We sell a compact stereo system with a phono input and a 12 V outlet on the amplifier. Its buyers want to play records without handling the arm, so we need a light, fully automatic belt-drive turntable to go with it.

1. It plays 30 cm and 17 cm records to IEC 60098 at 33 1/3 and 45 rpm, with 7.24 mm or 38.2 mm centre holes.
2. One press starts a record. The stylus lands in the lead-in groove, at radius 146 to 150 mm or 83 to 87 mm, within 12 s.
3. At the end of the record the arm goes home and the motor stops, wherever the lead-out groove begins. A second button ends play early. Neither button needs more than 6 N.
4. The user can raise the arm at any time, at least 4 mm clear of the record. It comes down in no less than half a second.
5. Carrying the arm over the record by hand also starts the motor; putting it back stops it.
6. An arm held during an automatic movement pushes with no more than 0.5 N at the headshell, and nothing breaks.
7. The stylus force is 25 to 40 mN. The signal goes to a 47 kilohm input through two phono plugs.
8. The outlet takes a 5.5 x 2 mm plug and gives 12 V DC, 1.5 W at most.
9. The width is 360 mm, within 2 mm, to match the other units. With the lid shut it is at most 400 mm deep and 120 mm high. It weighs at most 2.4 kg.
10. The clear lid can be shut during play. It opens by 50 degrees or more and stays open.
11. A cleaning brush pressed on the record's edge with 1 N must not make the platter rub.
12. The arm can be secured for carrying.
13. We plan 100,000 a year, at a works cost of no more than 25 euros with cartridge and cords.

The designer's answer:

**What the brief asks of the mechanism**

1. **Forces and time.** The hardest loads are small: 1 N at the platter's edge, 150 mm from the spindle, and a held arm that may push with only 0.5 N. At 33 1/3 rpm a platter turn takes 1.8 s, so 12 s allows six turns from button to music.

**Fitting a 300 mm platter and an arm into 360 mm**

2. **Platter off centre.** A centred platter would reach 150 mm to the right, under the resting arm at 149 mm. I move the spindle 20 mm left, which leaves 16 mm between platter and tube.

3. **Arm.** The stylus is 234 mm from the pivot and the pivot 212 mm from the spindle. The head is cranked 30 degrees, or 26.8 degrees from the line between pivot and stylus. That keeps the tracking error within 2 degrees from radius 148 to 60 mm. The tube is aluminium, 6.35 x 0.4 mm, and screens the leads. A fixed sintered counterweight leaves about 3.6 g; an adjustable weight and anti-skate are given up for the price.

**One motor for platter and arm**

4. **Cam gear instead of a second motor.** A second 1 W motor would bring the total to 2 W, above the 1.5 W limit, and add a driver and position switches to the cost. Instead, an 18-tooth pinion on the platter hub drives a 108-pitch cam gear with two gaps of four teeth. Each half turn takes 108 / 18 / 2 = 3 platter turns: one half starts play, the other ends it. A lug on the hub catches a pawl and pulls the teeth into mesh.

5. **Belt drive.** The drum is 200 mm and the pulley 4 mm. With the 0.4 mm belt the ratio is 200.4 / 4.4 = 45.5, so the motor runs at 1,520 and 2,050 rpm. Grommets keep its hum from the stylus.

6. **Springs between cam and arm.** A rigid link could pass on up to 1 W / 3.49 rad/s x 6 = 1.7 N m from the cam. So a spring pulls the control arm inward: 5.3 N x 45/97 x 25/234 = 0.26 N at the stylus. A 1.1 mm spring wire takes the arm home, and gives about 0.3 N if the arm is held all the way.

7. **Landing.** A slider sets one of two steps that stop the control arm, for 148 and 85 mm. Play and bending may shift the landing by 2 to 3 mm. An eccentric pin, 0.8 mm off centre on a 25 mm radius, corrects about 7 mm either way from below.

8. **End of record by groove pitch.** A trip at one fixed radius would cut off some records and miss the lead-out of others. Here the arm pushes a friction-driven pawl, and the hub's lug nudges it back each turn. Only a groove coarser than about 1.5 mm a turn gets it caught, from radius 62 to 47 mm.

9. **Two switches.** The start pawl and the arm's link stand far apart. Each works its own leaf switch, wired in parallel, which was to save a linkage between them; a start by hand needs one all the same, and with it the start pawl's switch can serve for both. The model still has two.

**Lifting under a shut lid**

10. **Lift.** Ramp or cue lever raises a platform 29.2 mm from the arm's pivot by 1.8 mm, which is 1.8 x 234/29.2 = 14.4 mm at the stylus, part of it free travel. The shaft runs in thick silicone fluid, at about 0.6 N per mm/s. Spring and arm press with about 0.7 N, so the stylus sinks at 0.7/0.6 x 8 = 9 mm/s. An M4 thread sets the height.

**Platter and cabinet**

11. **ABS platter.** Aluminium with the same 2.5 mm walls would add about 0.3 kg, reach the 2.4 kg limit and need a turned drum.

12. **Spindle seat.** The steel spindle is clamped through a 4 mm floor between 18 mm washers, with six deep ribs running out from it. I estimate 195 N m/rad: 1 N at the edge gives 0.12 mm. The 0.07 mm bearing play over 23.8 mm adds 0.44 mm. The rim clears the arm pad's slope by 0.9 mm. At the drum, 100 mm out, the dip is 0.37 mm and the gap to the start pawl's switch peg is 0.6 mm.

13. **Cabinet.** Plinth, front panel and bottom are impact polystyrene, which is cheap, stiff enough and moulds in large pieces. The lid is clear polystyrene. Its weight needs about 0.41 kg x 9.81 x 0.167 m = 0.67 N m; two friction hinges give 0.8 N m.

**Making 100,000 a year**

- Plinth, panel, bottom, platter: injection moulded, with even walls, draft and cored bosses. The sprues of plinth and platter stand at the spindle's hole and are drilled away.
- Lid: polished tool, gated under a side wall, away from the hinges.
- Gears, pawls, control arm, link, bush: acetal. Follower, adjuster, trip lever and wedge: nylon, which runs well against acetal. All need a straight pull or simple slides.
- Knobs, buttons, levers, headshell, arm housing: ABS, cored from the hidden side.
- Mat, feet, bumpers: pressed rubber. Lift strip: die-cut sheet.
- Spindle and lift shaft: cold-headed, rolled and ground. Pulley: turned in one chucking.
- Trip rod and springs: bent or coiled wire. Arm tube: sawn from drawn stock. Cord board: etched on one side.
- Bought: motor with regulator, belt, cartridge, hinges, switches, cords, grommets, clips, washers and screws.

**Assembly, with the plinth in a frame that turns over**

1. Clamp the spindle; hang the motor with its pulley.
2. Fit the reset wedge, the cam gear with its pawls, and its leaf switch.
3. Fit cue lever, rest, bush, lift and the finished tonearm; hook the arm down.
4. From below: lift spring, trip rod, link, second leaf switch, size selector, speed switch, buttons, front panel.
5. Fit the control arm with its follower in the cam's notch, then its spring and the button levers.
6. Fit board and cords, bottom cover and feet.
7. Upright: thrust washer, platter, belt, clip, mat, adaptor, hinges and lid.
8. Trim both speeds; set lift height and landing.

**Check against the brief**

1. Records: met; the pin is 7.15 mm and the adaptor 38 mm. Speeds: trimmed to 33 1/3 and 45 rpm; their steadiness to IEC 60098 is to be tested.
2. Landing: 148 and 85 mm as drawn; to be tested under load. Time: up to four turns, 7.2 s, plus about 0.9 s to sink and the motor's run-up; to be tested.
3. Return: missed after a start by hand, because the cam stays parked until Start is pressed; Reject is dead until then too. The link must also push the start pawl as the arm leaves its rest, so that the cam follows; that costs a linkage, and an arm set down inside radius 62 mm will go home at once. The linkage's path, and its travel at each pawl, have to be worked out. The model that follows has neither this linkage nor the lift's spring in 6 yet, and both hold up its release. After Start, the trip is to be tested. Buttons: met by calculation, with 1.3 to 2.7 N from the spring, about 3.3 N if the start pawl is blocked and about 3.7 N if the lug is just passing the trip pawl, whose lever is shorter and stiffer. Springs of 0.7 mm wire would press with up to 5.0 N and bring that to about 6 N, at the limit before friction and the spring's tolerance. The 0.6 mm wire gives (0.6/0.7)^4 = 0.54 of their force, so 6 - 0.46 x 5.0 = 3.7 N; whether it still returns the buttons is to be tested.
4. Lift: 5.4 to 8 mm and 0.6 to 0.9 s by estimate; to be tested, also warm, and with thicker fluid if it sinks too fast.
5. Start and stop by hand: met when the arm was carried in by hand. Missed after Start: the cam's switch then stays closed, so an arm put back by hand leaves the motor running until the second button is pressed. The same linkage must push the trip pawl when the arm is back on its rest, so that the cam runs home and opens its switch within about four turns. One miss remains with it: an arm lifted off its rest and put back before the cam has done its half turn, again up to four turns, is taken in once more. That stays open: after a start by hand a catch must hold the control arm back while the arm is on its rest, or the buyer, not yet asked, must agree to send it home with the second button.
6. Held arm: met sideways by calculation, about 0.3 N. Missed if it is held down: on the way home the cam raises the lift with no spring between them. A spring in the lift shaft's foot must give at about 2.5 N, which is 2.5 x 29.2/234 = 0.31 N at the headshell; its room has to be worked out, and whether the damped lift still rises before the arm swings is to be tested. That nothing breaks isn't shown: the held return wire bears about 2.5 N x 75 mm / 0.131 mm³ = 1,400 MPa, so a grade that takes this without a set has to be chosen.
7. Stylus force: 3.6 g, or 35 mN; to be tested. Plugs: met, two, from a moving-magnet cartridge, which suits 47 kilohm.
8. Supply: met while running, at 12 V and 1 W through a 5.5 x 2 mm plug; the motor's draw as it starts is higher, so its regulator must limit it to 1.5 W / 12 V = 0.125 A, which is to be tested.
9. Size: met; 360 mm wide, 363.7 mm deep over buttons and hinge stops, 107 mm high. Mass: met, 2.1 kg.
10. Lid: opens 60 degrees, met; holding is to be tested. The counterweight passes the shut lid's side by only about 1 mm, and the raised headshell its top by as little, both also to be tested; the height limit leaves room for a taller lid, which would help only the headshell. If the counterweight touches, the corner of its housing must be cut back.
11. Brush: about 0.6 mm of 0.9 mm at the rim and 0.4 mm of 0.6 mm under the drum, without the platter's own bending, which has to be worked out; if it uses up the rest, pad and peg must be lowered; to be tested.
12. Carrying: met, by a hook on the rest.
13. Cost: not costed; parts and assembly have to be priced against the 25 euros before release. One motor, the fixed counterweight and the plastic platter serve it.

Other trade-offs: there is no anti-skate, and pressing Start with the stylus inside radius 62 mm sends the arm home at once.

design.py (build123d, millimetres) builds the pieces and their assembly, and ends with product, the parts list, where each made piece names the folder of its shop programs. Its other words: bodies: what moves as one, the first standing still; joins: how the copies of a body hold; joints: a tree, each at 0 in the pose drawn; flexible: thin and springy; stops: copies that meet at the end of a range; loops: pins that close a linkage; couples: gears, screws, belts and cables; followers: pushed along until they touch; springs: their two ends; cables: drawn only; order: each copy with the way it comes from, and how far; show: about six seconds of the product at work; along: threaded on before the wire is fixed; pushed: stays until it is moved on; bends: pressed aside as the other moves; in_place: wound, tied or threaded where it sits; limbs: a latch, tab or flap that bends as part of its piece; carries: the load of its use; yearly: how many are made in a year; spec: the ratings, loads, sizes and flows of such a product; turn: leaves its place by turning. Part 1 of 3:

FILE: design.py
"""Fully automatic belt-drive turntable.

One cam gear with two gaps in its teeth does the work. Half a turn lifts the arm, swings it in and lowers it;
the other half lifts it, takes it home and opens the motor's switch. A pawl at each gap starts the half turn.
Cam track, ramp, rail and the levers' pivots are greased; the pawls run dry. Heights are from the deck, unless a piece says otherwise.
"""
from math import acos, atan2, cos, degrees, hypot, pi, radians, sin, sqrt, tan

from build123d import *


CUT = Mode.SUBTRACT


def polar(r, angle, centre=(0, 0)):
    return Vector(centre) + Vector(r, 0).rotate(Axis.Z, angle)


def bearing(v):
    return degrees(atan2(v.Y, v.X))


def turned(point, angle, centre=(0, 0)):
    return Vector(centre) + (Vector(point) - Vector(centre)).rotate(Axis.Z, angle)


# Cabinet
WIDTH, DEPTH, BODY, DECK, WALL, DRAFT = 360, 352, 54, 68, 2.5, 0.6
SLOPE = tan(radians(DRAFT))
FRONT, SEAM, REAR = -DEPTH / 2, -160, DEPTH / 2
PAD_H, PAD_X, PAD_Y = 1.5, (105, 132, 175.5), (19, 160)
WELL_D, WELL_Z, PIT_Z = 262, -12, -25.5
PIT_UNDER, SEAT_Z, SEAT_HOLE = PIT_Z - WALL, PIT_Z + 1.5, 5.1
RIBS, RIB_Z = (90, 125, 180, 215, 250, 285), (-34, -26)  # from the spindle's seat to the well's rim
PILOT, SMALL_PILOT, CLEAR, PIVOT_D, PLAY = 2.35, 1.7, 3.2, 6, 0.25
GRIP, TIGHT = 2.5, 0.08  # a press seat in a moulding: its length without draft, and its interference
COVER_T, TOWER_Z = 2.2, -22
TOWERS = [(-164, -112), (167, -112), (-164, 104), (164, 160), (70, -149), (0, 160), (169, 78)]
FEET = [(x, y) for x in (-135, 135) for y in (-130, 128)]
FOOT_D, FOOT_H = 30, DECK - BODY
PANEL_SCREWS, PANEL_SCREW_Z = (-130, 15, 130), -36
COVE_Z, COVE_R, COVE_DEEP, BAND_Z = -21, 5, 3, -29.8
ADAPTOR, ADAPTOR_D, ADAPTOR_H, ADAPTOR_SINK = (-153, 141), 38, 9, 3  # fits the 38.2 hole of a single (IEC 60098)
CORDS, CORD_Z, RELIEF_D = (84, 104), -45, 8
BOARD, BOARD_W, BOARD_L, BOARD_Z, BOARD_HOLES = (112, 150), 50, 30, -14, (-20, 20)
BOARD_PADS = {"J1": [(-12, -10), (-8, -10)], "J2": [(-12, 10), (-8, 10)], "J3": [(x, 10) for x in (0, 4, 8, 12)], "J4": [(x, -10) for x in (0, 4, 8, 12)], "J5": [(12, 0)]}

# Lid and hinges
LID_H, LID_CREASE, LID_WALL, LID_GAP, LID_OPEN, LID_MOST = 38, -36, 2.2, 1, 43.5, 60
LID_BACK = 3  # the wall that carries the hinges
HINGES, HINGE_Y, HINGE_Z, BLADE_W, BLADE_T = (-137, 137), REAR + 3, -3, 28, 3
POCKET_W, POCKET_H, POCKET_OUT, POCKET_Z = 34, 14, 7, -8
LEAF_W, LEAF_PLAY = 26, (0.8, 0.15)  # the lid slips over the leaves, with play sideways and across
BUMPERS = [(x, FRONT + 4.6) for x in (-175.4, 175.4)]

# Platter and drive
SPINDLE = Vector(-20, -21.5)
PLATTER_D, PLATTER_Z, RIM_Z, MAT_D, MAT_T = 300, 7, 2, 288, 2.5
DRUM_D, DRUM_Z, BELT_Z, BELT_W, BELT_T, PULLEY_D = 200, -8, -3.5, 4, 0.4, 4  # the belt is stretched from 600 to 644
BELT_RATIO = (DRUM_D + BELT_T) / (PULLEY_D + BELT_T)
PULLEY_Z, PULLEY_FLANGE, PULLEY_FILLET, CROWN, SHAFT_BORE = (BELT_Z - 7.5, BELT_Z + 4), 7.5, 1, 0.1, 2
SET_SCREW_Z = PULLEY_Z[0] + 2.25  # M2; the pulley is set flush with the shaft's end
RECORD_PIN_D, SPINDLE_TOP = 7.15, 20  # fits the 7.24 hole of a record (IEC 60098)
HUB_BORE, JOURNAL_D, COLLAR_D, COLLAR_Z, THREAD_Z = 7.5, 7.43, 11, (SEAT_Z + 1, -20.5), -36.5
HUB_Z, HUB_SEAT_Z, HUB_TOP, SLEEVE_D, SLEEVE_FLAT, PLATTER_HOLE = -20, -4, 3.8, 12, 5.3, 8.4
THREAD_END, BLANK_D = COLLAR_Z[0] - 1.2, 4.48  # M5, rolled
CLIP_D, CLIP_Z, CLIP_GROOVE, CLIP_RECESS = 6, 5.75, 0.75, 29  # E-clip DIN 6799 size 6, and room to slide it on
MOTOR_R, MOTOR_ANGLE, MOTOR_Z = 118, 150, -16.5
MOTOR = polar(MOTOR_R, MOTOR_ANGLE, SPINDLE)
MOTOR_SCREWS = [polar(12, MOTOR_ANGLE + a) for a in (60, 180, 300)]

# Tonearm: its pieces are drawn about the pivot
ARM, ARM_Z = Vector(149, 106), 19.5
TUBE_D, TUBE_WALL, TUBE_Y, SOCKET = 6.35, 0.4, (-196, -33), 15
HOUSING_WALL, HEAD_WALL = 1.5, 1.2
HOUSING_Z, BRACKET_Z = -8.5, ARM_Z - 8.5
PIN_BORE, EAR_BORE, SOCKET_R = 1.98, 2.05, (TUBE_D + 0.04) / 2
NOSE_Y, HEAD_Y, HEAD_H, CRANK_Y, OFFSET = -17, -202, 4.8, -211, 30
CRANK = Pos(0, CRANK_Y) * Rot(0, 0, -90 - OFFSET)
FINGER, FINGER_Y, FINGER_W = [(5, -HEAD_H), (6, -HEAD_H), (8.5, 0.6), (14.5, 0.6), (16, 0.1), (16, 1.6), (14.5, 2.1), (7.5, 2.1), (5, -1)], -219, 6
STYLUS_AHEAD, STYLUS_Z, CARTRIDGE_SCREW = 26, -9.5, 12.5
STYLUS = polar(STYLUS_AHEAD, -90 - OFFSET, (0, CRANK_Y))
WEIGHT_Y, WEIGHT_Z, WEIGHT_SCREW, TONGUE_Z = 23.5, (-13, 10.5), (0, 7.6), (-3, 0.5)  # leaves 3.6 g on the stylus and swings clear of the shut lid
BUSH_Z, BUSH_D, SHAFT_D, SPIGOT_Z, SPIGOT_D, SPIGOT_FLAT = -17, 11, 8, -26.5, 7.5, 2.8
FOOT_Z, ARM_WASHER, KEEL_GAP, EARTH_Y = PAD_H + 1.5, 0.25, 0.6, -38
WIRE_HOLE = ARM + Vector(-8, 8)
REST, REST_W, REST_L, HOOK_AT, HOOK_T, HOOK_OPEN = Vector(151.5, -22.5), 14, 9.5, (147.8, 12.3), 3, 50
SWING = 39


def swing_to(radius):
    """How far the arm swings from its rest to bring the stylus to a radius of the record."""
    d, reach = (ARM - SPINDLE).length, STYLUS.length
    return bearing(STYLUS) - bearing(SPINDLE - ARM) - degrees(acos((d * d + reach * reach - radius * radius) / (2 * d * reach)))


# Lift and cue lever. The shaft runs in silicone fluid of 100,000 cSt, which its waist stores: 0.6 N a mm/s, so the stylus takes a second to sink
LIFT, LIFT_RISE, LIFT_FLANGE_Z = Vector(150, 63), 1.8, -30.5  # below the deck
GUIDE_D, GUIDE_Z, LIFT_D, WAIST_D, WAIST_Z = 5, (-22, -3.2), 4.92, 4.3, (-14.4, -12)
LIFT_THREAD, LIFT_THREAD_Z, LIFT_BLANK_D, LIFT_SLOT = 4, (-3.2, 3.8), 3.55, (0.8, 1.2)  # M4, rolled; turning it sets the lift's height, and lacquer locks it
SMALL_CLIP = (4, 9, 0.7)  # E-clip DIN 6799 size 4
LIFT_GROOVE_Z = LIFT_FLANGE_Z - SMALL_CLIP[2] - 0.05
CUE_X, CUE_Y, CUE_Z, CUE_LEAN, CUE_PAST, CUE_LOBE, CUE_T = 169, 46, -18, 37, 5, 9.2, 3.4  # axle and lobe
PLATFORM_R, PLATFORM_Z, PLATFORM_ARC, TAB_Z, STRIP_W, STRIP_T = 29.2, 12, (-98 - SWING, -80), PAD_H + 2.5, 3, 1
LEG, LEG_Z = Vector(152.5, 48.5), CUE_Z + 1.5 + CUE_LOBE * cos(radians(CUE_LEAN))
KEEL_Z = PLATFORM_Z + KEEL_GAP - ARM_Z
CUE_SCREW = (161, CUE_Y - 5.4)

# Cam gear and pawls: in the cam's frame x points at the spindle while the player is off
MODULE, PINION_TEETH, CAM_TEETH, GAP_TEETH, BACKLASH = 1, 18, 108, 4, 0.3
CAM_ANGLE = bearing(SPINDLE - ARM)
CAM = polar(-MODULE * (PINION_TEETH + CAM_TEETH) / 2, CAM_ANGLE, SPINDLE)
CAM_Z, CAM_WEB_Z, CAM_RIM_Z, TRACK_Z, CAM_HUB_Z = -15, -17, -19, -20, -24
PAWL, PAWL_Z, PAWL_TURN, NOSE = Vector(43, 17), (-13.2, -11.4), 10, (55, -1.8)
PEG_R, PEG_Z, PUSHER_Z, PINION_Z, NUT_Z = 45, -24.5, -21, -14.2, -21.3
START_PEG, REJECT_PEG, TRIP_PEG = (-3, 4, 3), (4.7, 3, 2.5), (13.3, 4, 3)  # angle, width and depth of the pegs under start pawl, trip pawl and trip lever
REJECT_TURN = 11  # the trip pawl's stop, which leaves room for the play of the reject button and its lever
# The trip answers to the arm's speed. The lever takes the trip pawl along by friction, and from a radius of 62 the ramp on the hub's lug
# nudges the pawl back at every turn. Only a groove of more than 1.5 a turn brings its nose in below the ramp, to be caught.
LUG_ANGLE, LUG_R, LUG_RAMP, TRIP_TURN, TRIP_LEVER_Z = 17.5, 10, 0.55, 24, CAM_Z + 0.3
SWITCH_PEG, SWITCH_PEG_W, LEAF_OVERLAP = Vector(27.5, 41.5), 3, 1.4  # frees the blade before the nose can meet the lug


def by_cam(x, y):
    return CAM + Vector(x, y).rotate(Axis.Z, CAM_ANGLE)


WEDGE = [polar(50.5, CAM_ANGLE + 70, CAM), polar(PEG_R + 1.3, CAM_ANGLE + 90, CAM)]
WEDGE_SCREW, WEDGE_PEG, WEDGE_H = polar(54, CAM_ANGLE + 74, CAM), polar(54, CAM_ANGLE + 89, CAM), 2.8
LEAF_ANGLE, LEAF_L, LEAF_BENT, LEAF_EYE = CAM_ANGLE + bearing(SWITCH_PEG), 25, 4, (5, -8)
LEAF = Pos(polar(SWITCH_PEG.length + SWITCH_PEG_W / 2 - LEAF_OVERLAP + LEAF_L, LEAF_ANGLE, CAM)) * Rot(0, 0, LEAF_ANGLE)
LEAF_SCREW, LEAF_HOLE = (LEAF * Pos(LEAF_EYE)).position, (LEAF * Pos(21, 0)).position

# Control arm: it follows the cam, works the lift by a ramp and pushes the link's pin in by its edge and home by a spring wire.
CONTROL, CONTROL_Z, FOLLOWER, FOLLOWER_D = Vector(35, 68), (-37.5, -35), polar(43, 234), 5
FOLLOWER_Z, FOLLOWER_SEAT = CONTROL_Z[1] + 1.5, 5.4
HOLD_DOWN, SIZE_RAIL = polar(105, -2.5, CONTROL), polar(105, -23.5, CONTROL)
BRACE_W, BRACE_H, BRACE_R = 1.8, 4, 87.8
LINK_Z, LINK_R, LINK_PIN_D, LOST, DETENT = (-32.5, -30), 25, 4, 4.5, 1
OVERRUN, OVERTRAVEL = 0.3, 1.5  # degrees by which the cam passes the size selector's stops and the link's home stop
LINK_ANGLE = bearing(CONTROL - ARM) + SWING / 2
ECCENTRIC = 0.8  # moves the landing by 7 either way
ADJUSTER = polar(LINK_R - ECCENTRIC, LINK_ANGLE, ARM)
SPRING_PEG, SPRING_POST, SPRING_Z = polar(45, 10), Vector(66, 152), -43
PULL = SPRING_POST - CONTROL - SPRING_PEG


def link_pin(swing):
    """The bearing of the link's pin from the control arm's pivot."""
    return bearing(polar(LINK_R, LINK_ANGLE - swing, ARM) - CONTROL)


IN_30, IN_17 = (LOST + link_pin(swing_to(r)) - link_pin(0) for r in (148, 85))  # lead-in grooves (IEC 60098)
OUT = LOST + link_pin(SWING) - link_pin(0) + OVERTRAVEL
# Degrees of the cam and of the control arm. It slows at each lead-in groove and at home, so that the arm neither coasts nor bounces, and raises the damped lift gently
CAM_LAW = [(0, -DETENT), (6, -DETENT), (68, IN_30 + OVERRUN), (110, IN_17 + OVERRUN), (174, -DETENT),
           (186, -DETENT), (214, -LOST), (275, OVERTRAVEL - OUT), (290, -OUT), (354, -DETENT), (360, -DETENT)]
LINK_STOP, HOME_STOP = ARM + turned((15, -15.3), LINK_ANGLE - SWING), polar(5.8, LINK_ANGLE + 90, ADJUSTER)

# A second leaf switch, in parallel, runs the motor while the arm is off its rest. A lobe on the link holds it open, and lets it close from 2 to 8 degrees of swing
LOBE_R, LOBE_ANGLE, LOBE_RAMP, LOBE_DROP, ARM_LEAF_Z = 24, 30, (2, 20), 4, LINK_Z[1] + 1.6
ARM_LEAF = Pos(polar(LOBE_R - SWITCH_PEG_W / 2, LOBE_ANGLE, ARM)) * Rot(0, 0, LOBE_ANGLE + 90) * Pos(LEAF_L, 0, ARM_LEAF_Z) * Rot(180, 0, 0)
ARM_LEAF_SCREW = (ARM_LEAF * Pos(*LEAF_EYE, ARM_LEAF_Z)).position

# Return wire: drawn from its knee along x. It lies on a peg with 0.8 N, and gives when the link has reached its stop
WIRE_D, WIRE_L, WIRE_TAIL, WIRE_END, WIRE_KNEE, WIRE_FREE, WIRE_BEND = 1.1, 84, 8, 3, 15, 6, 2.2
WIRE = Rot(0, 0, link_pin(SWING) + LOST) * Pos(21, (LINK_PIN_D + WIRE_D) / 2)
WIRE_EYE = turned((-WIRE_TAIL, -WIRE_BEND), WIRE_KNEE)
WIRE_SCREW, WIRE_PEGS = (WIRE * Pos(WIRE_EYE)).position, [(WIRE * Pos(x, side * (WIRE_D + 3) / 2)).position for x, side in ((0.5, 1), (67, -1))]

# Trip rod: the link pushes it along a slot to the trip lever
ROD_D, ROD_Z, ROD_R, ROD_SIDE, ROD_END = 1.2, -29.2, 22, 10, 42.5
ROD_BEND, ROD_HOOK, ROD_RISE = 1.8, 5.2, PUSHER_Z - ROD_Z
ROD_ANGLE = CAM_ANGLE + 90 + SWING / 2
ROD_EYE = polar(ROD_R, ROD_ANGLE, ARM)
ROD_L = (by_cam(ROD_END, ROD_SIDE) - polar(ROD_R, ROD_ANGLE - SWING, ARM)).length
EYE = turned(ROD_EYE - CAM, -CAM_ANGLE)
ROD_START = EYE.X + sqrt(ROD_L**2 - (EYE.Y - ROD_SIDE) ** 2)
ROD_TIP, KEEPER = by_cam(ROD_START, ROD_SIDE), by_cam(12, ROD_SIDE - 2.9)

# Buttons and their levers
BUTTONS, BUTTON_W, BUTTON_Z, BUTTON_OUT, STROKE = (113.5, 146.5), 27, (-29, -26), 3, 3
STEM_W, EYE_Y, SPRING_SEAT = 6.6, -76, -170
LEVER_Z, PUSHER_D = (-33.2, -30.2), 2.6
REJECT_PIVOT, REJECT_TIP, REJECT_KNEE = Vector(52, -67.5), by_cam(39.8, 3.6), by_cam(38.5, 14)
START_PIVOT, START_TIP, START_KNEE = Vector(58, -94), by_cam(40.2, -2), by_cam(50, -2)

# Sliders and size selector
SLIDER_X, SLIDER_Y, SLIDE, KNOB_W, KNOB_L, KNOB_Z, KNOB_PEG = 151, -141.5, 4, 11, 13, -4, 6
SWITCH_Z, SWITCH_SCREWS = -8.5, [(-SLIDER_X + x, SLIDER_Y) for x in (-16, 16)]
SELECTOR, SELECTOR_Z, SIZE_PEG, SIZE_PEG_D = Vector(SLIDER_X + SLIDE / 2, -58), (-20, -17), polar(105, -32), 4
WAVE, SMALL_WAVE = 1, 0.6
SELECTOR_TURN = degrees(SLIDE / (SELECTOR.Y - SLIDER_Y))
CLICK_R, CLICK_ANGLE, CLICK_W, CLICK_NOSE, CLICK_POST = 85, -104, 2.8, 1.5, 2  # a springy finger clicks over a post, with 3 N at the knob
CLICK_POST_R = CLICK_R - sqrt((CLICK_NOSE + CLICK_POST) ** 2 - (SLIDE / 2) ** 2)


# Features that many pieces share. Each narrows from z0 to z1, so that it leaves the mould.
def post(d, z0, z1, *spots, draft=DRAFT, mode=Mode.ADD):
    """A boss, or a hole whose mouth is at z0."""
    radii = (d / 2, d / 2 - abs(z1 - z0) * tan(radians(draft)))[:: 1 if z1 > z0 else -1]
    with Locations(*[Vector(s) + Vector(0, 0, (z0 + z1) / 2) for s in spots or [(0, 0)]]):
        Cone(*radii, abs(z1 - z0), mode=mode) if draft else Cylinder(d / 2, abs(z1 - z0), mode=mode)


def hole(d, z0, z1, *spots):
    post(d, z0, z1, *spots, draft=0, mode=CUT)


def pilot(z0, z1, *spots):
    """The cored hole for a 2.9 tapping screw."""
    post(PILOT, z0, z1, *spots, mode=CUT)


def block(w, length, z0, z1, *spots, r=0, angle=0, draft=DRAFT, on=Plane.XY, mode=Mode.ADD):
    """A rib or pad, or a pocket whose mouth is at z0."""
    with BuildSketch(mode=Mode.PRIVATE) as outline:
        RectangleRounded(w, length, r) if r else Rectangle(w, length)
    solid = extrude(outline.sketch, abs(z1 - z0), mode=Mode.PRIVATE).solid()
    if draft:
        solid = solid.draft(solid.faces().sort_by(Axis.Z)[1:-1], Plane.XY, draft)
    add([on.offset(z0).location * Pos(Vector(s)) * Rot(0, 0, angle) * Rot(180 * (z1 < z0), 0, 0) * solid for s in spots or [(0, 0)]], mode=mode)


def bar(width, *points, mode=Mode.ADD):
    """In a sketch: a strip with round ends through the points."""
    for a, b in zip(map(Vector, points), map(Vector, points[1:])):
        with Locations((a + b) / 2):
            SlotCenterToCenter((b - a).length, width, rotation=bearing(b - a), mode=mode)


def sector(r0, r1, a0, a1, centre=(0, 0), mode=Mode.ADD):
    """In a sketch: a part of a ring."""
    with BuildLine(mode=Mode.PRIVATE) as edge:
        inner, outer = (CenterArc(centre, r, a0, a1 - a0) for r in (r0, r1))
        Line(inner @ 0, outer @ 0)
        Line(inner @ 1, outer @ 1)
    make_face(edge.edges(), mode=mode)


def pivot(root, shoulder, end, spot):
    """A stepped post for a lever, with the pilot for its washer-head screw."""
    post(8.6, root, shoulder, spot)
    post(PIVOT_D, shoulder, end, spot)
    pilot(end, root, spot)


def sleeve(d, z0, z1, flat, draft=DRAFT, mode=Mode.ADD):
    """A round seat with two flats that carry torque."""
    with BuildPart(mode=Mode.PRIVATE) as seat:
        post(d, z0, z1, draft=draft)
        block(2 * flat, 2 * d, z0, z1, draft=draft, mode=Mode.INTERSECT)
    add(seat.part, mode=mode)


def tooth(count):
    """One involute tooth on the x axis."""
    pitch = MODULE * count / 2
    base, root, tip = pitch * cos(radians(20)), pitch - 1.25 * MODULE, pitch + MODULE
    unwound = lambda r: tan(acos(base / r)) - acos(base / r)
    half = lambda r: degrees((pi * MODULE - BACKLASH) / 4 / pitch + unwound(pitch) - unwound(max(r, base)))
    with BuildSketch(mode=Mode.PRIVATE) as shape:
        with BuildLine():
            for side in (1, -1):
                low, mid, top = (polar(r, side * half(r)) for r in (max(base, root), pitch, tip))
                ThreePointArc(low, mid, top)
                Polyline((root - 0.5, 0), polar(root - 0.3, side * half(root)), low)
            Line(polar(tip, half(tip)), polar(tip, -half(tip)))
        make_face()
    return shape.sketch


def cabinet(inset):
    """The plinth's outer form, or the room inside it at a wall's thickness."""
    with BuildPart(mode=Mode.PRIVATE) as form:
        front = SEAM + (inset or -1)
        block(WIDTH - 2 * inset, REAR - inset - front, -BODY, -inset, (0, (REAR - inset + front) / 2))
        split(bisect_by=Plane.XZ.offset(-SEAM), keep=Keep.BOTTOM)  # the face behind the panel is square
        with BuildSketch(Plane.XZ.offset(inset - PAD_Y[1])):
            Polygon((PAD_X[0], -inset), (PAD_X[2] - inset, -inset), (PAD_X[2] - inset, PAD_H - inset), (PAD_X[1], PAD_H - inset), align=None)
        extrude(amount=PAD_Y[1] - PAD_Y[0] - 2 * inset)
        post(WELL_D + 2 * inset, 2, WELL_Z - inset, SPINDLE, draft=2, mode=CUT)
        post(2 * (58 + inset), WELL_Z, PIT_Z - inset, CAM, draft=1, mode=CUT)
        post(2 * (13 + inset), WELL_Z, PIT_Z - inset, SPINDLE, draft=1, mode=CUT)
        post(ADAPTOR_D + 1 + 2 * inset, 0, -ADAPTOR_SINK - inset, ADAPTOR, draft=2, mode=CUT)
    return form.part


def notches():
    """The notches in the plinth's rim for button stems and cords."""
    with BuildPart(mode=Mode.PRIVATE) as cutters:
        block(STEM_W + 1, 8, -BODY, BUTTON_Z[1] + 0.2, *[(x, SEAM) for x in BUTTONS])
        block(RELIEF_D + 0.1, 8, -BODY, CORD_Z + RELIEF_D / 2, *[(x, REAR - 1) for x in CORDS])
    return cutters.part

def make_plinth(drilled=True):
    floor = WELL_Z - WALL
    with BuildPart() as plinth:
        with BuildPart(mode=Mode.PRIVATE) as room:
            add(cabinet(WALL))
            for angle in RIBS:
                for length, low in zip((66, 123), RIB_Z):
                    block(length, 1.9, floor, low, polar(9.5 + length / 2, angle, SPINDLE), angle=angle, mode=CUT)
        add(cabinet(0))
        block(POCKET_W, POCKET_OUT + 1, -BODY, POCKET_Z, *[(x, REAR + (POCKET_OUT - 1) / 2) for x in HINGES])
        add(room.part, mode=CUT)
        add(notches(), mode=CUT)
        block(BLADE_W, BLADE_T, POCKET_Z, POCKET_Z - 14, *[(x, HINGE_Y) for x in HINGES], draft=0, mode=CUT)
        block(POCKET_W - 5, 4.4, -BODY, POCKET_Z - 16.5, *[(x, REAR + 2.3) for x in HINGES], mode=CUT)
        # The tongue that carries the front panel, and the holes for its screws
        block(WIDTH - 2 * WALL - 1.3, 1.8, -SEAM, 3 - SEAM, (0, -WALL - 0.95), on=Plane.XZ, draft=2)
        with Locations(*[(x, SEAM, PANEL_SCREW_Z) for x in PANEL_SCREWS]):
            Cylinder(CLEAR / 2, 8, rotation=(90, 0, 0), mode=CUT)
        # Spindle seat, cam post, motor mount, and the leaf switch's seat between two ribs
        post(26.4, PIT_Z, SEAT_Z, SPINDLE)
        pivot(PIT_Z, CAM_HUB_Z, CAM_Z + 0.2, CAM)
        hole(9, WELL_Z, floor, MOTOR)
        hole(5.5, WELL_Z, floor, *[MOTOR + s for s in MOTOR_SCREWS])
        post(6, floor, floor - 5, LEAF_SCREW)
        hole(SMALL_PILOT, WELL_Z, floor - 3.5, LEAF_SCREW)
        hole(5, WELL_Z, floor, LEAF_HOLE)
        block(10, 1.5, WELL_Z, WELL_Z + 1.5, (5, 3.8), (5, -12.3), on=Plane(LEAF))
        # Seat of the reset wedge, and slots for what reaches up to the cam
        post(5, PIT_UNDER, PIT_UNDER - 5, WEDGE_SCREW)
        hole(SMALL_PILOT, PIT_Z, PIT_UNDER - 5, WEDGE_SCREW)
        hole(2.6, PIT_Z, PIT_UNDER, WEDGE_PEG)
        with BuildSketch(Plane.XY.offset(PIT_Z)):
            bar(ROD_D + 0.25, by_cam(ROD_START - 1, ROD_SIDE), by_cam(ROD_END + 1, ROD_SIDE))
            bar(FOLLOWER_D + 4, *[CONTROL + turned(FOLLOWER, a) for a in (-OUT, 0, IN_17 + 1)])
            for centre, tip in ((REJECT_PIVOT, REJECT_TIP), (START_PIVOT, START_TIP)):
                bar(PUSHER_D + 1, tip, turned(tip, 3, centre))
        extrude(amount=-WALL, mode=CUT)
        # Posts for the levers, the rod's keeper, the ribbed spring post, the arm's two stops and the control arm's hold-down
        pivot(PIT_UNDER, CONTROL_Z[1] + 5, CONTROL_Z[0] - 0.15, CONTROL)
        pivot(floor, LEVER_Z[1] + 5, LEVER_Z[0] - 0.15, REJECT_PIVOT)
        pivot(floor, LEVER_Z[1] + 5, LEVER_Z[0] - 0.15, START_PIVOT)
        pivot(-WALL, SELECTOR_Z[1], SELECTOR_Z[0] - WAVE, SELECTOR)
        post(6, PIT_UNDER, ROD_Z - ROD_D / 2 - 0.05, KEEPER)
        post(6, PIT_Z, PUSHER_Z, KEEPER)
        hole(PILOT, PUSHER_Z, ROD_Z - ROD_D, KEEPER)
        post(4.4, -WALL, SPRING_Z - 5, SPRING_POST)
        block(16, 2.4, -WALL, SPRING_Z + 1.5, SPRING_POST + PULL.normalized() * 7, angle=bearing(PULL))
        block(2.6, 24, PAD_H - WALL, LINK_Z[0], LINK_STOP, angle=LINK_ANGLE - SWING)
        for length, low in ((10, LINK_Z[0]), (17, ROD_Z + 3)):
            block(2.6, length, PAD_H - WALL, low, polar(length / 2, LINK_ANGLE + 90, HOME_STOP), angle=LINK_ANGLE)
        post(4.4, PAD_H - WALL, CONTROL_Z[1] + 0.3, HOLD_DOWN)
        # Seats of the arm's leaf switch, the arm, the lift and the cue lever
        for w, length, end, *spots in ((10, 2, 1.5, (5, 3.75), (5, -12.25)), (1.6, 16, 0, (5, -4.25)), (5, 7, 0, (5, -8.8))):
            block(w, length, ARM_LEAF_Z + WALL - PAD_H, end, *spots, on=Plane(ARM_LEAF))
        hole(SMALL_PILOT, ARM_LEAF_Z, ARM_LEAF_Z + 6, ARM_LEAF_SCREW)
        post(BUSH_D + 4.4, PAD_H - WALL, BUSH_Z + 0.2, ARM)
        hole(BUSH_D, PAD_H, PAD_H - GRIP, ARM)
        post(BUSH_D, PAD_H - GRIP, BUSH_Z, ARM, mode=CUT)
        hole(4, PAD_H, -WALL, WIRE_HOLE)
        post(12, PAD_H - WALL, GUIDE_Z[1] - 2, LIFT)
        post(8.6, PAD_H - WALL, GUIDE_Z[0], LIFT)
        post(8.4, PAD_H, GUIDE_Z[1], LIFT, mode=CUT)
        post(GUIDE_D - 0.3, GUIDE_Z[1], GUIDE_Z[0], LIFT, mode=CUT)
        block(2.9, 9.6, PAD_H, -WALL, LEG, draft=0, mode=CUT)
        ends = [CUE_Y + (PAD_H - CUE_Z) * tan(radians(a)) + s * CUE_T / 2 / cos(radians(a)) for a, s in ((-CUE_PAST, -1), (CUE_LEAN, 1))]
        block(9, ends[1] - ends[0], PAD_H, -WALL, (CUE_X, sum(ends) / 2), draft=0, mode=CUT)
        block(2, 9, PAD_H - WALL, CUE_Z - 2, (156.5, CUE_Y), (163.3, CUE_Y), (174.6, CUE_Y))
        block(8, 2.6, PAD_H - WALL, CUE_Z - 2, (159.9, CUE_Y - 3.6))
        block(24, 4.3, CUE_Z - 2, CUE_Z + 2.2, (165, CUE_Y), mode=CUT)
        post(6, PAD_H - WALL, CUE_Z - 2, CUE_SCREW)
        pilot(CUE_Z - 2, -WALL, CUE_SCREW)
        hole(3.2, 0, -WALL, REST)
        hole(1.8, 0, -WALL, REST + Vector(-6, 0))
        # Slots of the sliders; posts for the size selector's finger, switch, board and bottom cover
        block(KNOB_W + SLIDE + 0.6, 18, 0, -WALL, (-SLIDER_X, SLIDER_Y), (SLIDER_X, SLIDER_Y), draft=0, mode=CUT)
        click, thick = CLICK_ANGLE - SELECTOR_TURN / 2, 2 * (CLICK_POST - SLOPE * (SELECTOR_Z[1] + WALL))
        block(thick + 4, thick, -WALL, SELECTOR_Z[0], polar(CLICK_POST_R - 2, click, SELECTOR), r=thick / 2 - 0.01, angle=click)
        for end, spots in ((SWITCH_Z, SWITCH_SCREWS), (BOARD_Z, [(BOARD[0] + x, BOARD[1]) for x in BOARD_HOLES]), (TOWER_Z, TOWERS)):
            post(6.6, -1, end, *spots)
            pilot(end, -2.2, *spots)
        if drilled:
            hole(SEAT_HOLE, SEAT_Z, PIT_UNDER, SPINDLE)
            hole(GUIDE_D, *GUIDE_Z, LIFT)
    return plinth.part


def make_front_panel():
    seam, cove_y = Plane.XZ.offset(-SEAM).shift_origin((0, SEAM, -BODY / 2)), FRONT + COVE_DEEP - COVE_R
    with BuildPart() as panel:
        with BuildPart(mode=Mode.PRIVATE) as room:
            with BuildSketch(seam):
                Trapezoid(WIDTH - 2 * WALL, BODY - 2 * WALL, 90 - DRAFT)
            extrude(amount=SEAM - FRONT - WALL, taper=DRAFT)
            with Locations((0, cove_y, COVE_Z)):
                Cylinder(COVE_R + WALL, WIDTH, rotation=(0, 90, 0), mode=CUT)
        with BuildSketch(seam):
            Trapezoid(WIDTH, BODY, 90 - DRAFT)
        extrude(amount=SEAM - FRONT, taper=DRAFT)
        fillet(panel.edges().filter_by(Axis.X).group_by(Axis.Y)[0], 0.8)
        with Locations((0, cove_y, COVE_Z)):
            Cylinder(COVE_R, WIDTH, rotation=(0, 90, 0), mode=CUT)
        block(WIDTH + 2, 1, -FRONT, -FRONT - 0.5, (0, BAND_Z - 0.5), on=Plane.XZ, draft=10, mode=CUT)
        add(room.part, mode=CUT)
        caps = [(x, sum(BUTTON_Z) / 2) for x in BUTTONS]
        block(BUTTON_W + 0.4, 3.4, -FRONT, -FRONT - WALL, *caps, on=Plane.XZ, draft=0, mode=CUT)
        block(BUTTON_W + 4.6, 3.4, -FRONT - WALL - 3, -FRONT - WALL, *caps, on=Plane.XZ, draft=0, mode=CUT)
        # Screw bosses
        with BuildSketch(Plane.XZ.offset(-FRONT - WALL)):
            with Locations(*[(x, PANEL_SCREW_Z) for x in PANEL_SCREWS]):
                Circle(3.3)
        extrude(amount=FRONT + WALL - SEAM, taper=DRAFT)
        with Locations(*[(x, (FRONT + WALL + SEAM) / 2 + 0.5, PANEL_SCREW_Z) for x in PANEL_SCREWS]):
            Cone(PILOT / 2, PILOT / 2 - 0.15, SEAM - FRONT - WALL + 1, rotation=(90, 0, 0), mode=CUT)
    return panel.part


def make_bottom_cover():
    top = COVER_T - BODY
    with BuildPart() as cover:
        block(WIDTH - 2 * WALL - 0.6, REAR - SEAM - 2 * WALL - 0.6, -BODY, top, (0, (REAR + SEAM) / 2), r=1)
        post(13, top, TOWER_Z, *TOWERS, draft=1)
        post(9, -BODY, TOWER_Z - 2, *TOWERS, draft=1, mode=CUT)
        hole(3.3, TOWER_Z - 2, TOWER_Z, *TOWERS)
        post(FOOT_D + 16, -BODY, -BODY - 8, *FEET, draft=1)
        post(FOOT_D + 12.6, -BODY - 8, -BODY, *FEET, draft=1, mode=CUT)
        post(6.4, top, top + 9.5, *FEET)
        pilot(-BODY, top + 7.8, *FEET)
        # Tongues that shut the strain reliefs in
        block(RELIEF_D - 0.4, 3, -BODY, top, *[(x, REAR - WALL) for x in CORDS])
        block(RELIEF_D - 0.4, WALL - 0.3, -BODY, CORD_Z - RELIEF_D / 2, *[(x, REAR - WALL / 2) for x in CORDS])
        # Rails under the control arm's ramp and its size peg, and a cross that takes the finger's push on the size knob
        block(1.6, 24, top, CONTROL_Z[0] - 0.05, LIFT, SIZE_RAIL)
        for angle in (0, 90):
            block(7, 2, top, SELECTOR_Z[0] - 0.3, (SLIDER_X + 3.2, SLIDER_Y), angle=angle)
        # Stiffening ribs, and holes for the two speed trimmers and the lead-in adjuster
        block(1.5, 290, top, top + 3, (-70, 8), (30, 8))
        block(300, 1.5, top, top + 3, (0, -60), (0, 75))
        hole(6, -BODY, top, MOTOR + Vector(6, 7), MOTOR + Vector(-4, -9), ADJUSTER)
    return cover.part


def make_foot():
    with BuildPart() as foot:
        post(FOOT_D, FOOT_H, 0, draft=8)
        post(18, 0, FOOT_H - 3, draft=8, mode=CUT)
        fillet(foot.edges().group_by(Axis.Z)[0], 1.5)
        hole(3.2, 0, FOOT_H)
    return foot.part


def lid_form(inset):
    """The shut lid's outer form or its room, standing on its rim."""
    top, crease, back = LID_H - inset, LID_CREASE + inset / 4, REAR - LID_BACK * bool(inset)
    with BuildPart(mode=Mode.PRIVATE) as form:
        with BuildSketch(Plane.YZ) as profile:
            with BuildLine():
                Polyline((FRONT + inset + 0.25, 14 - inset / 2), (FRONT + inset, 0), (back, 0), (back - 0.65, top), (crease + 2, top), (crease, top - 1.2))
                slope = Line((crease, top - 1.2), (-136, top - 1.6))
                TangentArc(slope @ 1, (FRONT + inset + 0.25, 14 - inset / 2), tangent=slope % 1)
            make_face()
            fillet(profile.vertices().group_by(Axis.X)[-2], 6 - inset)
        extrude(amount=WIDTH / 2, both=True)
        block(WIDTH - 2 * inset, DEPTH + 4, 0, LID_H + 1, draft=1, mode=Mode.INTERSECT)
        fillet([e for e in form.edges() if abs(e.center().X) > WIDTH / 4 and e.center().Z > 1], 3 - inset)
    return form.part


def make_lid():
    with BuildPart() as lid:
        add(lid_form(0))
        with BuildSketch(Plane.XZ.offset(-REAR + 1)) as pockets:
            with Locations(*[(x, 0) for x in HINGES]):
                Trapezoid(POCKET_W, POCKET_H, 86, align=(Align.CENTER, Align.MIN))
            fillet(pockets.vertices().group_by(Axis.Y)[-1], 3)
        extrude(amount=-POCKET_OUT - 2)
        block(WIDTH + 9, DEPTH + 2 * POCKET_OUT, 0, LID_H + 1, draft=1, mode=Mode.INTERSECT)
        fillet([e for e in lid.edges() if REAR - 0.5 < e.center().Y < REAR and 1 < e.center().Z < POCKET_H + 1 and abs(e.center().X) < WIDTH / 2 - 5], 1.2)
        add(lid_form(LID_WALL), mode=CUT)
        block(LEAF_W + LEAF_PLAY[0], BLADE_T + LEAF_PLAY[1], 0, POCKET_H + 2, *[(x, HINGE_Y) for x in HINGES], r=0.8, mode=CUT)
        with BuildPart(mode=Mode.PRIVATE) as bosses:
            post(6.8, LID_H, 0, *BUMPERS)
            add(lid_form(LID_WALL / 2), mode=Mode.INTERSECT)
        add(bosses.part)
        post(2.55, 0, 14, *BUMPERS, mode=CUT)
    return lid.part


def make_bumper():
    with BuildPart() as bumper:
        post(5, 0, -LID_GAP, draft=20)
        post(2.85, 0, 5, draft=0)
        chamfer(bumper.edges().sort_by(Axis.Z)[-1], 0.4)
    return bumper.part


def make_adaptor():
    with BuildPart() as adaptor:
        post(ADAPTOR_D, 0, ADAPTOR_H)
        chamfer(adaptor.edges().sort_by(Axis.Z)[-1], 1)
        post(ADAPTOR_D - 7, ADAPTOR_H, ADAPTOR_H - 0.4, draft=30, mode=CUT)
        post(ADAPTOR_D - 3.6, 0, ADAPTOR_H - 2.2, mode=CUT)
        post(11, ADAPTOR_H - 2.2, 0)
        post(RECORD_PIN_D + 0.3, 0, ADAPTOR_H, mode=CUT)
    return adaptor.part


def make_spindle():
    with BuildPart() as spindle:
        with BuildSketch(Plane.XZ):
            with BuildLine():
                r, pin, groove_top = JOURNAL_D / 2, RECORD_PIN_D / 2, CLIP_Z + CLIP_GROOVE
                Polyline((0, SPINDLE_TOP), (0, THREAD_Z), (1.9, THREAD_Z), (2.5, THREAD_Z + 0.6), (2.5, THREAD_END), (BLANK_D / 2, THREAD_END), (BLANK_D / 2, COLLAR_Z[0]),
                         (COLLAR_D / 2, COLLAR_Z[0]), (COLLAR_D / 2, COLLAR_Z[1]), (r, COLLAR_Z[1]), (r, CLIP_Z), (CLIP_D / 2, CLIP_Z), (CLIP_D / 2, groove_top),
                         (pin, groove_top), (pin, SPINDLE_TOP - pin))
                RadiusArc((pin, SPINDLE_TOP - pin), (0, SPINDLE_TOP), -pin)
            make_face()
        revolve(axis=Axis.Z)
    return spindle.part


def make_platter(drilled=True):
    under = PLATTER_Z - WALL
    with BuildPart() as platter:
        post(PLATTER_D, RIM_Z, PLATTER_Z, draft=1)
        fillet(platter.edges().sort_by(Axis.Z)[-1], 1.2)
        post(PLATTER_D - 2 * WALL, RIM_Z, under, draft=2, mode=CUT)
        # Belt drum, hub, ribs and the holes through which the belt is laid on
        post(DRUM_D + 2 * SLOPE * (under - BELT_Z - BELT_W / 2), under, DRUM_Z)
        post(DRUM_D - 4.4, DRUM_Z, under, mode=CUT)
        for angle in range(0, 180, 45):
            block(DRUM_D - 3, 1.5, under, under - 6, angle=angle + 22.5)
        post(CLIP_RECESS + 4, under, under - 1.5)
        post(SLEEVE_D + 6, under, HUB_SEAT_Z)
        sleeve(SLEEVE_D, HUB_SEAT_Z, HUB_SEAT_Z + GRIP, SLEEVE_FLAT, 0, CUT)
        sleeve(SLEEVE_D - 0.04, HUB_SEAT_Z + GRIP, HUB_TOP + 0.2, SLEEVE_FLAT - 0.02, draft=1, mode=CUT)
        if drilled:
            hole(PLATTER_HOLE, HUB_TOP, PLATTER_Z)
        hole(CLIP_RECESS, CLIP_Z - 0.25, PLATTER_Z)
        with BuildSketch(Plane.XY.offset(under)):
            with PolarLocations(MOTOR_R + 1, 4, 45):
                SlotOverall(40, 24, rotation=90)
            with PolarLocations(72, 4):
                Circle(11)
        extrude(amount=WALL, mode=CUT)
    return platter.part


def make_hub_pinion(reamed=True):
    with BuildPart() as pinion:
        with BuildSketch(Plane.XY.offset(HUB_Z)):
            Circle(MODULE * (PINION_TEETH / 2 - 1.25))
            with PolarLocations(0, PINION_TEETH):
                add(tooth(PINION_TEETH))
        extrude(amount=PINION_Z - HUB_Z)
        post(SLEEVE_D + 3, PINION_Z, HUB_SEAT_Z, draft=1)
        # The lug: a radial face that catches a pawl, and a ramp behind its edge
        with BuildSketch(Plane.XY.offset(PINION_Z)):
            Polygon(*[polar(r, LUG_ANGLE + a) for r, a in ((7, 0), (LUG_R - LUG_RAMP, 0), (LUG_R, 12), (LUG_R, 15), (7, 22))], align=None)
        extrude(amount=PAWL_Z[1] - PINION_Z)
        sleeve(SLEEVE_D + TIGHT, HUB_SEAT_Z, HUB_SEAT_Z + GRIP, SLEEVE_FLAT, 0)
        sleeve(SLEEVE_D - 0.04, HUB_SEAT_Z + GRIP, HUB_TOP, SLEEVE_FLAT - 0.02, draft=1)
        hole(HUB_BORE, HUB_Z, HUB_TOP) if reamed else post(HUB_BORE - 0.3, HUB_Z, HUB_TOP, mode=CUT)
    return pinion.part


def make_mat():
    with BuildPart() as mat:
        post(MAT_D, 0, MAT_T, draft=5)
        post(195, MAT_T, MAT_T - 0.7, draft=15, mode=CUT)
        post(183, MAT_T - 0.7, MAT_T, draft=15)
        post(107, MAT_T, MAT_T - 1, draft=15, mode=CUT)
        hole(10.5, 0, MAT_T)
        # A ring centres it in the platter's recess
        post(CLIP_RECESS - 0.2, 0, -1.2, draft=10)
        post(CLIP_RECESS - 6, -1.2, 0, draft=10, mode=CUT)
    return mat.part

def make_pulley():
    middle = PULLEY_D / 2 + PULLEY_FILLET
    with BuildPart() as pulley:
        post(PULLEY_FLANGE, *PULLEY_Z, draft=0)
        with BuildSketch(Plane.XZ.shift_origin((0, 0, BELT_Z))):
            with BuildLine(mode=Mode.PRIVATE):
                crown = ThreePointArc((middle - CROWN, -BELT_W / 2), (middle, 0), (middle - CROWN, BELT_W / 2))
            SlotArc(crown, 2 * PULLEY_FILLET)
            with Locations((middle - CROWN, 0)):
                Rectangle(3, BELT_W + 2 * PULLEY_FILLET, align=(Align.MIN, Align.CENTER))
        revolve(axis=Axis.Z, mode=CUT)
        hole(SHAFT_BORE, *PULLEY_Z)
        with Locations((0, 0, SET_SCREW_Z)):
            Cylinder(1, PULLEY_FLANGE, rotation=(0, 90, 0), mode=CUT)
    return pulley.part


def cam_outline():
    """Points of the track: the path of the follower's centre over the cam, less its radius."""
    def centre(turn):
        (t0, a0), (t1, a1) = next(pair for pair in zip(CAM_LAW, CAM_LAW[1:]) if turn % 360 <= pair[1][0])
        angle = a0 + (a1 - a0) * (1 - cos(pi * (turn % 360 - t0) / (t1 - t0))) / 2
        return turned(CONTROL + turned(FOLLOWER, angle) - CAM, -CAM_ANGLE - turn)

    return [centre(t) + turned((centre(t + 0.1) - centre(t - 0.1)).normalized(), -90) * (FOLLOWER_D / 2) for t in range(0, 360, 4)]


def make_cam_gear():
    pitch, parked = 360 / CAM_TEETH, turned(CONTROL + FOLLOWER - CAM, -CAM_ANGLE)
    with BuildPart() as cam:
        with BuildSketch(Plane.XY.offset(CAM_RIM_Z)):
            Circle(MODULE * (CAM_TEETH / 2 - 1.25))
            for half in (0, 180):
                with PolarLocations(0, CAM_TEETH // 2 - GAP_TEETH, half + pitch * (GAP_TEETH + 1) / 2, 180 - pitch * GAP_TEETH):
                    add(tooth(CAM_TEETH))
        extrude(amount=CAM_Z - CAM_RIM_Z)
        hole(101, CAM_RIM_Z, CAM_WEB_Z)
        # The track, with a notch that parks the cam at each gap
        with BuildSketch(Plane.XY.offset(TRACK_Z)):
            with BuildLine():
                Spline(cam_outline(), periodic=True)
            make_face()
            with PolarLocations(parked.length - FOLLOWER_D / 2 / cos(radians(22)), 2, bearing(parked)):
                Polygon((0, 0), polar(6, -68), polar(6, 68), align=None, mode=CUT)
            with BuildLine():
                Spline([p - p.normalized() * 2.6 for p in cam_outline()], periodic=True)
            make_face(mode=CUT)
        extrude(amount=CAM_WEB_Z - TRACK_Z)
        post(10.6, CAM_WEB_Z, CAM_HUB_Z)
        post(PIVOT_D + PLAY, CAM_HUB_Z, CAM_Z, mode=CUT)
        # Each pawl has a bearing, and each peg a window whose ends stop it
        post(6.4, CAM_WEB_Z, CAM_RIM_Z, PAWL, -PAWL)
        hole(3.2, CAM_RIM_Z, CAM_Z, PAWL, -PAWL)
        with BuildSketch(Plane.XY.offset(CAM_WEB_Z)):
            for half, (angle, width, depth), turn in ((0, START_PEG, PAWL_TURN), (180, REJECT_PEG, REJECT_TURN), (180, TRIP_PEG, TRIP_TURN)):
                corners = [turned((r, s * (width / 2 + 0.4)), angle) for r, s in ((PEG_R - depth - 0.02, 1), (PEG_R - depth - 0.02, -1), (PEG_R + 0.02, -1), (PEG_R + 0.02, 1))]
                Polygon(*[turned(p, half) for p in corners[:2] + [turned(c, turn, PAWL) for c in corners[1:]]], align=None)
        extrude(amount=CAM_Z - CAM_WEB_Z, mode=CUT)
    return cam.part


def peg(angle, width, depth, root):
    """It reaches down through the cam, to the pushers and the reset wedge."""
    block(depth, width, root, PEG_Z, polar(PEG_R - depth / 2, angle) - PAWL, angle=angle, r=0.5)


def pawl():
    """A light spring under the cam brakes it. The spring's push nut goes up to the shoulder on the pin."""
    with BuildPart(mode=Mode.PRIVATE) as part:
        with BuildSketch(Plane.XY.offset(PAWL_Z[0])):
            Polygon(*[Vector(p) - PAWL for p in (turned(NOSE, -PAWL_TURN, PAWL), (49.5, 3), (47, 17), (39, 17), (41, -5), (46, -5), (48, -4.2))], align=None)
            Circle(6)
        extrude(amount=PAWL_Z[1] - PAWL_Z[0])
        post(3, PAWL_Z[0], NUT_Z, draft=0)
        post(2, NUT_Z, NUT_Z - 1, draft=0)
        chamfer(part.edges().sort_by(Axis.Z)[0], 0.25)
    return part.part


def make_start_pawl():
    with BuildPart() as part:
        add(pawl())
        with BuildSketch(Plane.XY.offset(PAWL_Z[0])):
            bar(4.4, (0, 0), SWITCH_PEG - PAWL)
        extrude(amount=PAWL_Z[1] - PAWL_Z[0])
        post(6, PAWL_Z[0], CAM_Z)
        peg(*START_PEG, PAWL_Z[0])
        block(SWITCH_PEG_W, SWITCH_PEG_W, PAWL_Z[1], PAWL_Z[1] + 2.8, SWITCH_PEG - PAWL, angle=bearing(SWITCH_PEG), r=0.3, draft=0)
    return part.part


def make_trip_pawl():
    with BuildPart() as part:
        add(pawl())
        peg(*REJECT_PEG, PAWL_Z[0])
    return part.part


def make_trip_lever():
    """The pawl lies on its wide rim and the lever on its narrow boss, so it takes the pawl along and slips with 0.3 N mm."""
    low, top = TRIP_LEVER_Z, PAWL_Z[0] - 0.3
    with BuildPart() as lever:
        post(12, low, PAWL_Z[0], draft=0)
        hole(9.6, top, PAWL_Z[0])
        with BuildSketch(Plane.XY.offset(low)):
            bar(5.2, (0, 0), polar(PEG_R - 1.5, TRIP_PEG[0]) - PAWL)
        extrude(amount=top - low)
        post(4.8, low, CAM_Z, draft=0)
        hole(3.15, CAM_Z, top)
        peg(*TRIP_PEG, low)
    return lever.part


def make_reset_wedge():
    """It stands under the cam and pushes each pawl back as its peg goes by."""
    with BuildPart() as wedge:
        with BuildSketch():
            bar(2, *WEDGE)
            bar(2, WEDGE[0], WEDGE_SCREW, WEDGE_PEG, WEDGE[1])
            with Locations(WEDGE_SCREW, WEDGE_PEG):
                Circle(2.4)
        extrude(amount=WEDGE_H)
        hole(2.4, 0, WEDGE_H, WEDGE_SCREW)
        post(2.5, 0, -WALL, WEDGE_PEG, draft=0)
    return wedge.part


def make_control_arm():
    low, top = CONTROL_Z
    lift = LIFT - CONTROL
    ramp = (bearing(lift) - IN_17 - 2.5, bearing(lift) + OUT + 2)
    edge = link_pin(0) - LOST
    brace = [polar(BRACE_R, a) for a in (ramp[0], (ramp[0] + bearing(SPRING_PEG)) / 2, bearing(SPRING_PEG))]
    with BuildPart() as arm:
        with BuildSketch(Plane.XY.offset(low)):
            sector(86, lift.length + 4, *ramp)
            sector(86, 92, ramp[0], bearing(WIRE_PEGS[1]))
            for tip in (SIZE_PEG, WIRE_PEGS[1] * 0.99, polar(87, bearing(SPRING_PEG)), FOLLOWER):
                bar(10, (0, 0), tip)
            bar(9, SIZE_PEG, polar(105, ramp[0]))
            Polygon(SIZE_PEG, polar(105, ramp[0]), polar(86, ramp[0]), polar(86, bearing(SIZE_PEG)), align=None)
            bar(8, FOLLOWER, SIZE_PEG * 0.45)
            bar(7, (0, 0), WIRE_PEGS[0])
            sector(92, 102, edge, ramp[1] + 5, mode=CUT)
            with Locations(polar(97, edge)):
                Rectangle(10, LINK_PIN_D, rotation=edge, mode=CUT)
            with Locations(FOLLOWER):
                Circle(7)
        extrude(amount=top - low)
        # A thicker triangle carries the follower
        with BuildSketch(Plane.XY.offset(top)):
            bar(10, FOLLOWER, (0, 0), SIZE_PEG * 0.45)
            bar(8, FOLLOWER, SIZE_PEG * 0.45)
            with Locations(FOLLOWER):
                Circle(7)
        extrude(amount=FOLLOWER_Z - top)
        hole(FOLLOWER_SEAT + 0.2, low, FOLLOWER_Z, FOLLOWER)
        # A rib all round keeps it from twisting when the selector stops the tall size peg
        with BuildSketch(Plane.XY.offset(top)):
            bar(BRACE_W, (0, 0), SIZE_PEG, *brace, (0, 0))
        extrude(amount=BRACE_H, taper=DRAFT)
        # The ramp: low in the middle, so that the lift rises whichever way the arm goes
        with BuildSketch(Plane.XY.offset(top)):
            sector(lift.length - 1.7, lift.length + 1.7, ramp[0] + 0.5, ramp[1] - 0.5)
        extrude(amount=LIFT_RISE)
        with BuildSketch(Plane(lift + Vector(0, 0, top), x_dir=turned(lift, 90), z_dir=lift)):
            Polygon((-2.5, 0), (2.5, 0), (8.3, 2), (-8.3, 2), align=None)
        extrude(amount=4, both=True, mode=CUT)
        post(10.6, top, top + 5)
        post(PIVOT_D + PLAY, top + 5, low, mode=CUT)
        post(SIZE_PEG_D + 2 * SLOPE * (SELECTOR_Z[0] - top), top, SELECTOR_Z[1], SIZE_PEG)
        post(2, low, top + 5, SIZE_PEG, mode=CUT)
        post(3.4, low, SPRING_Z - 5, SPRING_PEG)
        post(3, low, low - 2.5, *WIRE_PEGS)
        post(6, top, top + 4, WIRE_SCREW)
        pilot(low, top + 4, WIRE_SCREW)
    return arm.part


def make_cam_follower():
    with BuildPart() as follower:
        post(11, FOLLOWER_Z, FOLLOWER_Z + 1.8)
        post(FOLLOWER_SEAT, FOLLOWER_Z, CONTROL_Z[0] + 0.3, draft=0)
        post(6.2, FOLLOWER_Z, PIT_Z + 0.5)
        post(FOLLOWER_D + 2 * SLOPE * (TRACK_Z - PIT_Z), PIT_Z, CAM_WEB_Z - 0.5)
        chamfer(follower.edges().sort_by(Axis.Z)[-1], 0.5)
        pilot(CONTROL_Z[0] + 0.3, CAM_RIM_Z)
    return follower.part


def make_return_wire():
    tail = polar(-WIRE_TAIL, WIRE_KNEE)
    with BuildPart() as wire:
        with BuildLine() as path:
            FilletPolyline((WIRE_L, 0), (0, 0), tail, radius=WIRE_BEND)
            eye = CenterArc(WIRE_EYE, WIRE_BEND, 90 + WIRE_KNEE, 180)
            PolarLine(eye @ 1, WIRE_END, WIRE_KNEE)
        with BuildSketch(Plane.YZ.offset(WIRE_L)):
            Circle(WIRE_D / 2)
        sweep(path=path.wire())
    return wire.part


def make_return_link():
    """Its boss is wider than the bush's seat, so that neither arm nor bush can be pulled out."""
    low, top = LINK_Z
    pin, eye = ADJUSTER - ARM, ROD_EYE - ARM
    with BuildPart() as link:
        with BuildSketch(Plane.XY.offset(low)):
            bar(7.2, pin, (0, 0), eye)
            with BuildLine():
                lobe = CenterArc((0, 0), LOBE_R, LOBE_ANGLE - 10, 10 + LOBE_RAMP[0])
                Polyline(lobe @ 1, polar(LOBE_R - LOBE_DROP, LOBE_ANGLE + LOBE_RAMP[1]), (0, 0), lobe @ 0)
            make_face()
            Circle(6.2)
            with Locations(pin):
                Circle(6.1)
        extrude(amount=top - low)
        post(12.4, top, BUSH_Z - 0.3)
        sleeve(SPIGOT_D + 0.04, BUSH_Z - 0.3, SPIGOT_Z, SPIGOT_FLAT + 0.01, mode=CUT)
        post(6.6, low, SPIGOT_Z - 2, mode=CUT)
        hole(3.2, SPIGOT_Z - 2, SPIGOT_Z)
        hole(6, low, top, pin)
        hole(ROD_D + 0.1, low, top, eye)
        post(ROD_D + 1.4, top, top - 1, eye, draft=35, mode=CUT)
    return link.part


def make_lead_in_adjuster():
    head, collar, end = LINK_Z[1] + WAVE, LINK_Z[0] - SMALL_CLIP[2], CONTROL_Z[0] - 3.5
    with BuildPart() as adjuster:
        post(12, head, head + 1.5)
        post(5.85, head, LINK_Z[0] + 0.1)
        post(SMALL_CLIP[0], LINK_Z[0] + 0.1, collar, draft=0)
        post(5.75, collar, collar - 1.1)
        post(LINK_PIN_D, collar - 1.1, end, (ECCENTRIC, 0))
        post(2.4, head + 1.5, LINK_Z[0] + 0.8, mode=CUT)
        block(5, 1, end, end + 1.3, (ECCENTRIC, 0), mode=CUT)
    return adjuster.part


def make_trip_rod():
    with BuildPart() as rod:
        with BuildLine(Plane.XZ) as path:
            FilletPolyline((0, -ROD_HOOK), (0, 0), (ROD_L, 0), (ROD_L, ROD_RISE), radius=ROD_BEND)
        with BuildSketch(Plane.XY.offset(-ROD_HOOK)):
            Circle(ROD_D / 2)
        sweep(path=path.wire())
    return rod.part


def lever(centre, button_x, *to_tip):
    low, top = LEVER_Z
    eye, points = Vector(button_x, EYE_Y) - centre, [p - centre for p in to_tip]
    with BuildPart() as part:
        with BuildSketch(Plane.XY.offset(low)):
            bar(8, eye, (eye.X - 14, 0), (0, 0))
            bar(6, (0, 0), points[0])
            bar(4.4, *points)
            Circle(6.5)
        extrude(amount=top - low)
        post(10.6, top, top + 5)
        post(PIVOT_D + PLAY, top + 5, low, mode=CUT)
        post(6, top, BUTTON_Z[0] - 0.1, eye)
        post(2.6, top, BUTTON_Z[1] + 1, eye)
        post(PUSHER_D + 0.15, top, PUSHER_Z, points[-1])
    return part.part


def make_start_lever():
    return lever(START_PIVOT, BUTTONS[1], START_KNEE, START_TIP)


def make_reject_lever():
    return lever(REJECT_PIVOT, BUTTONS[0], REJECT_KNEE, REJECT_TIP)
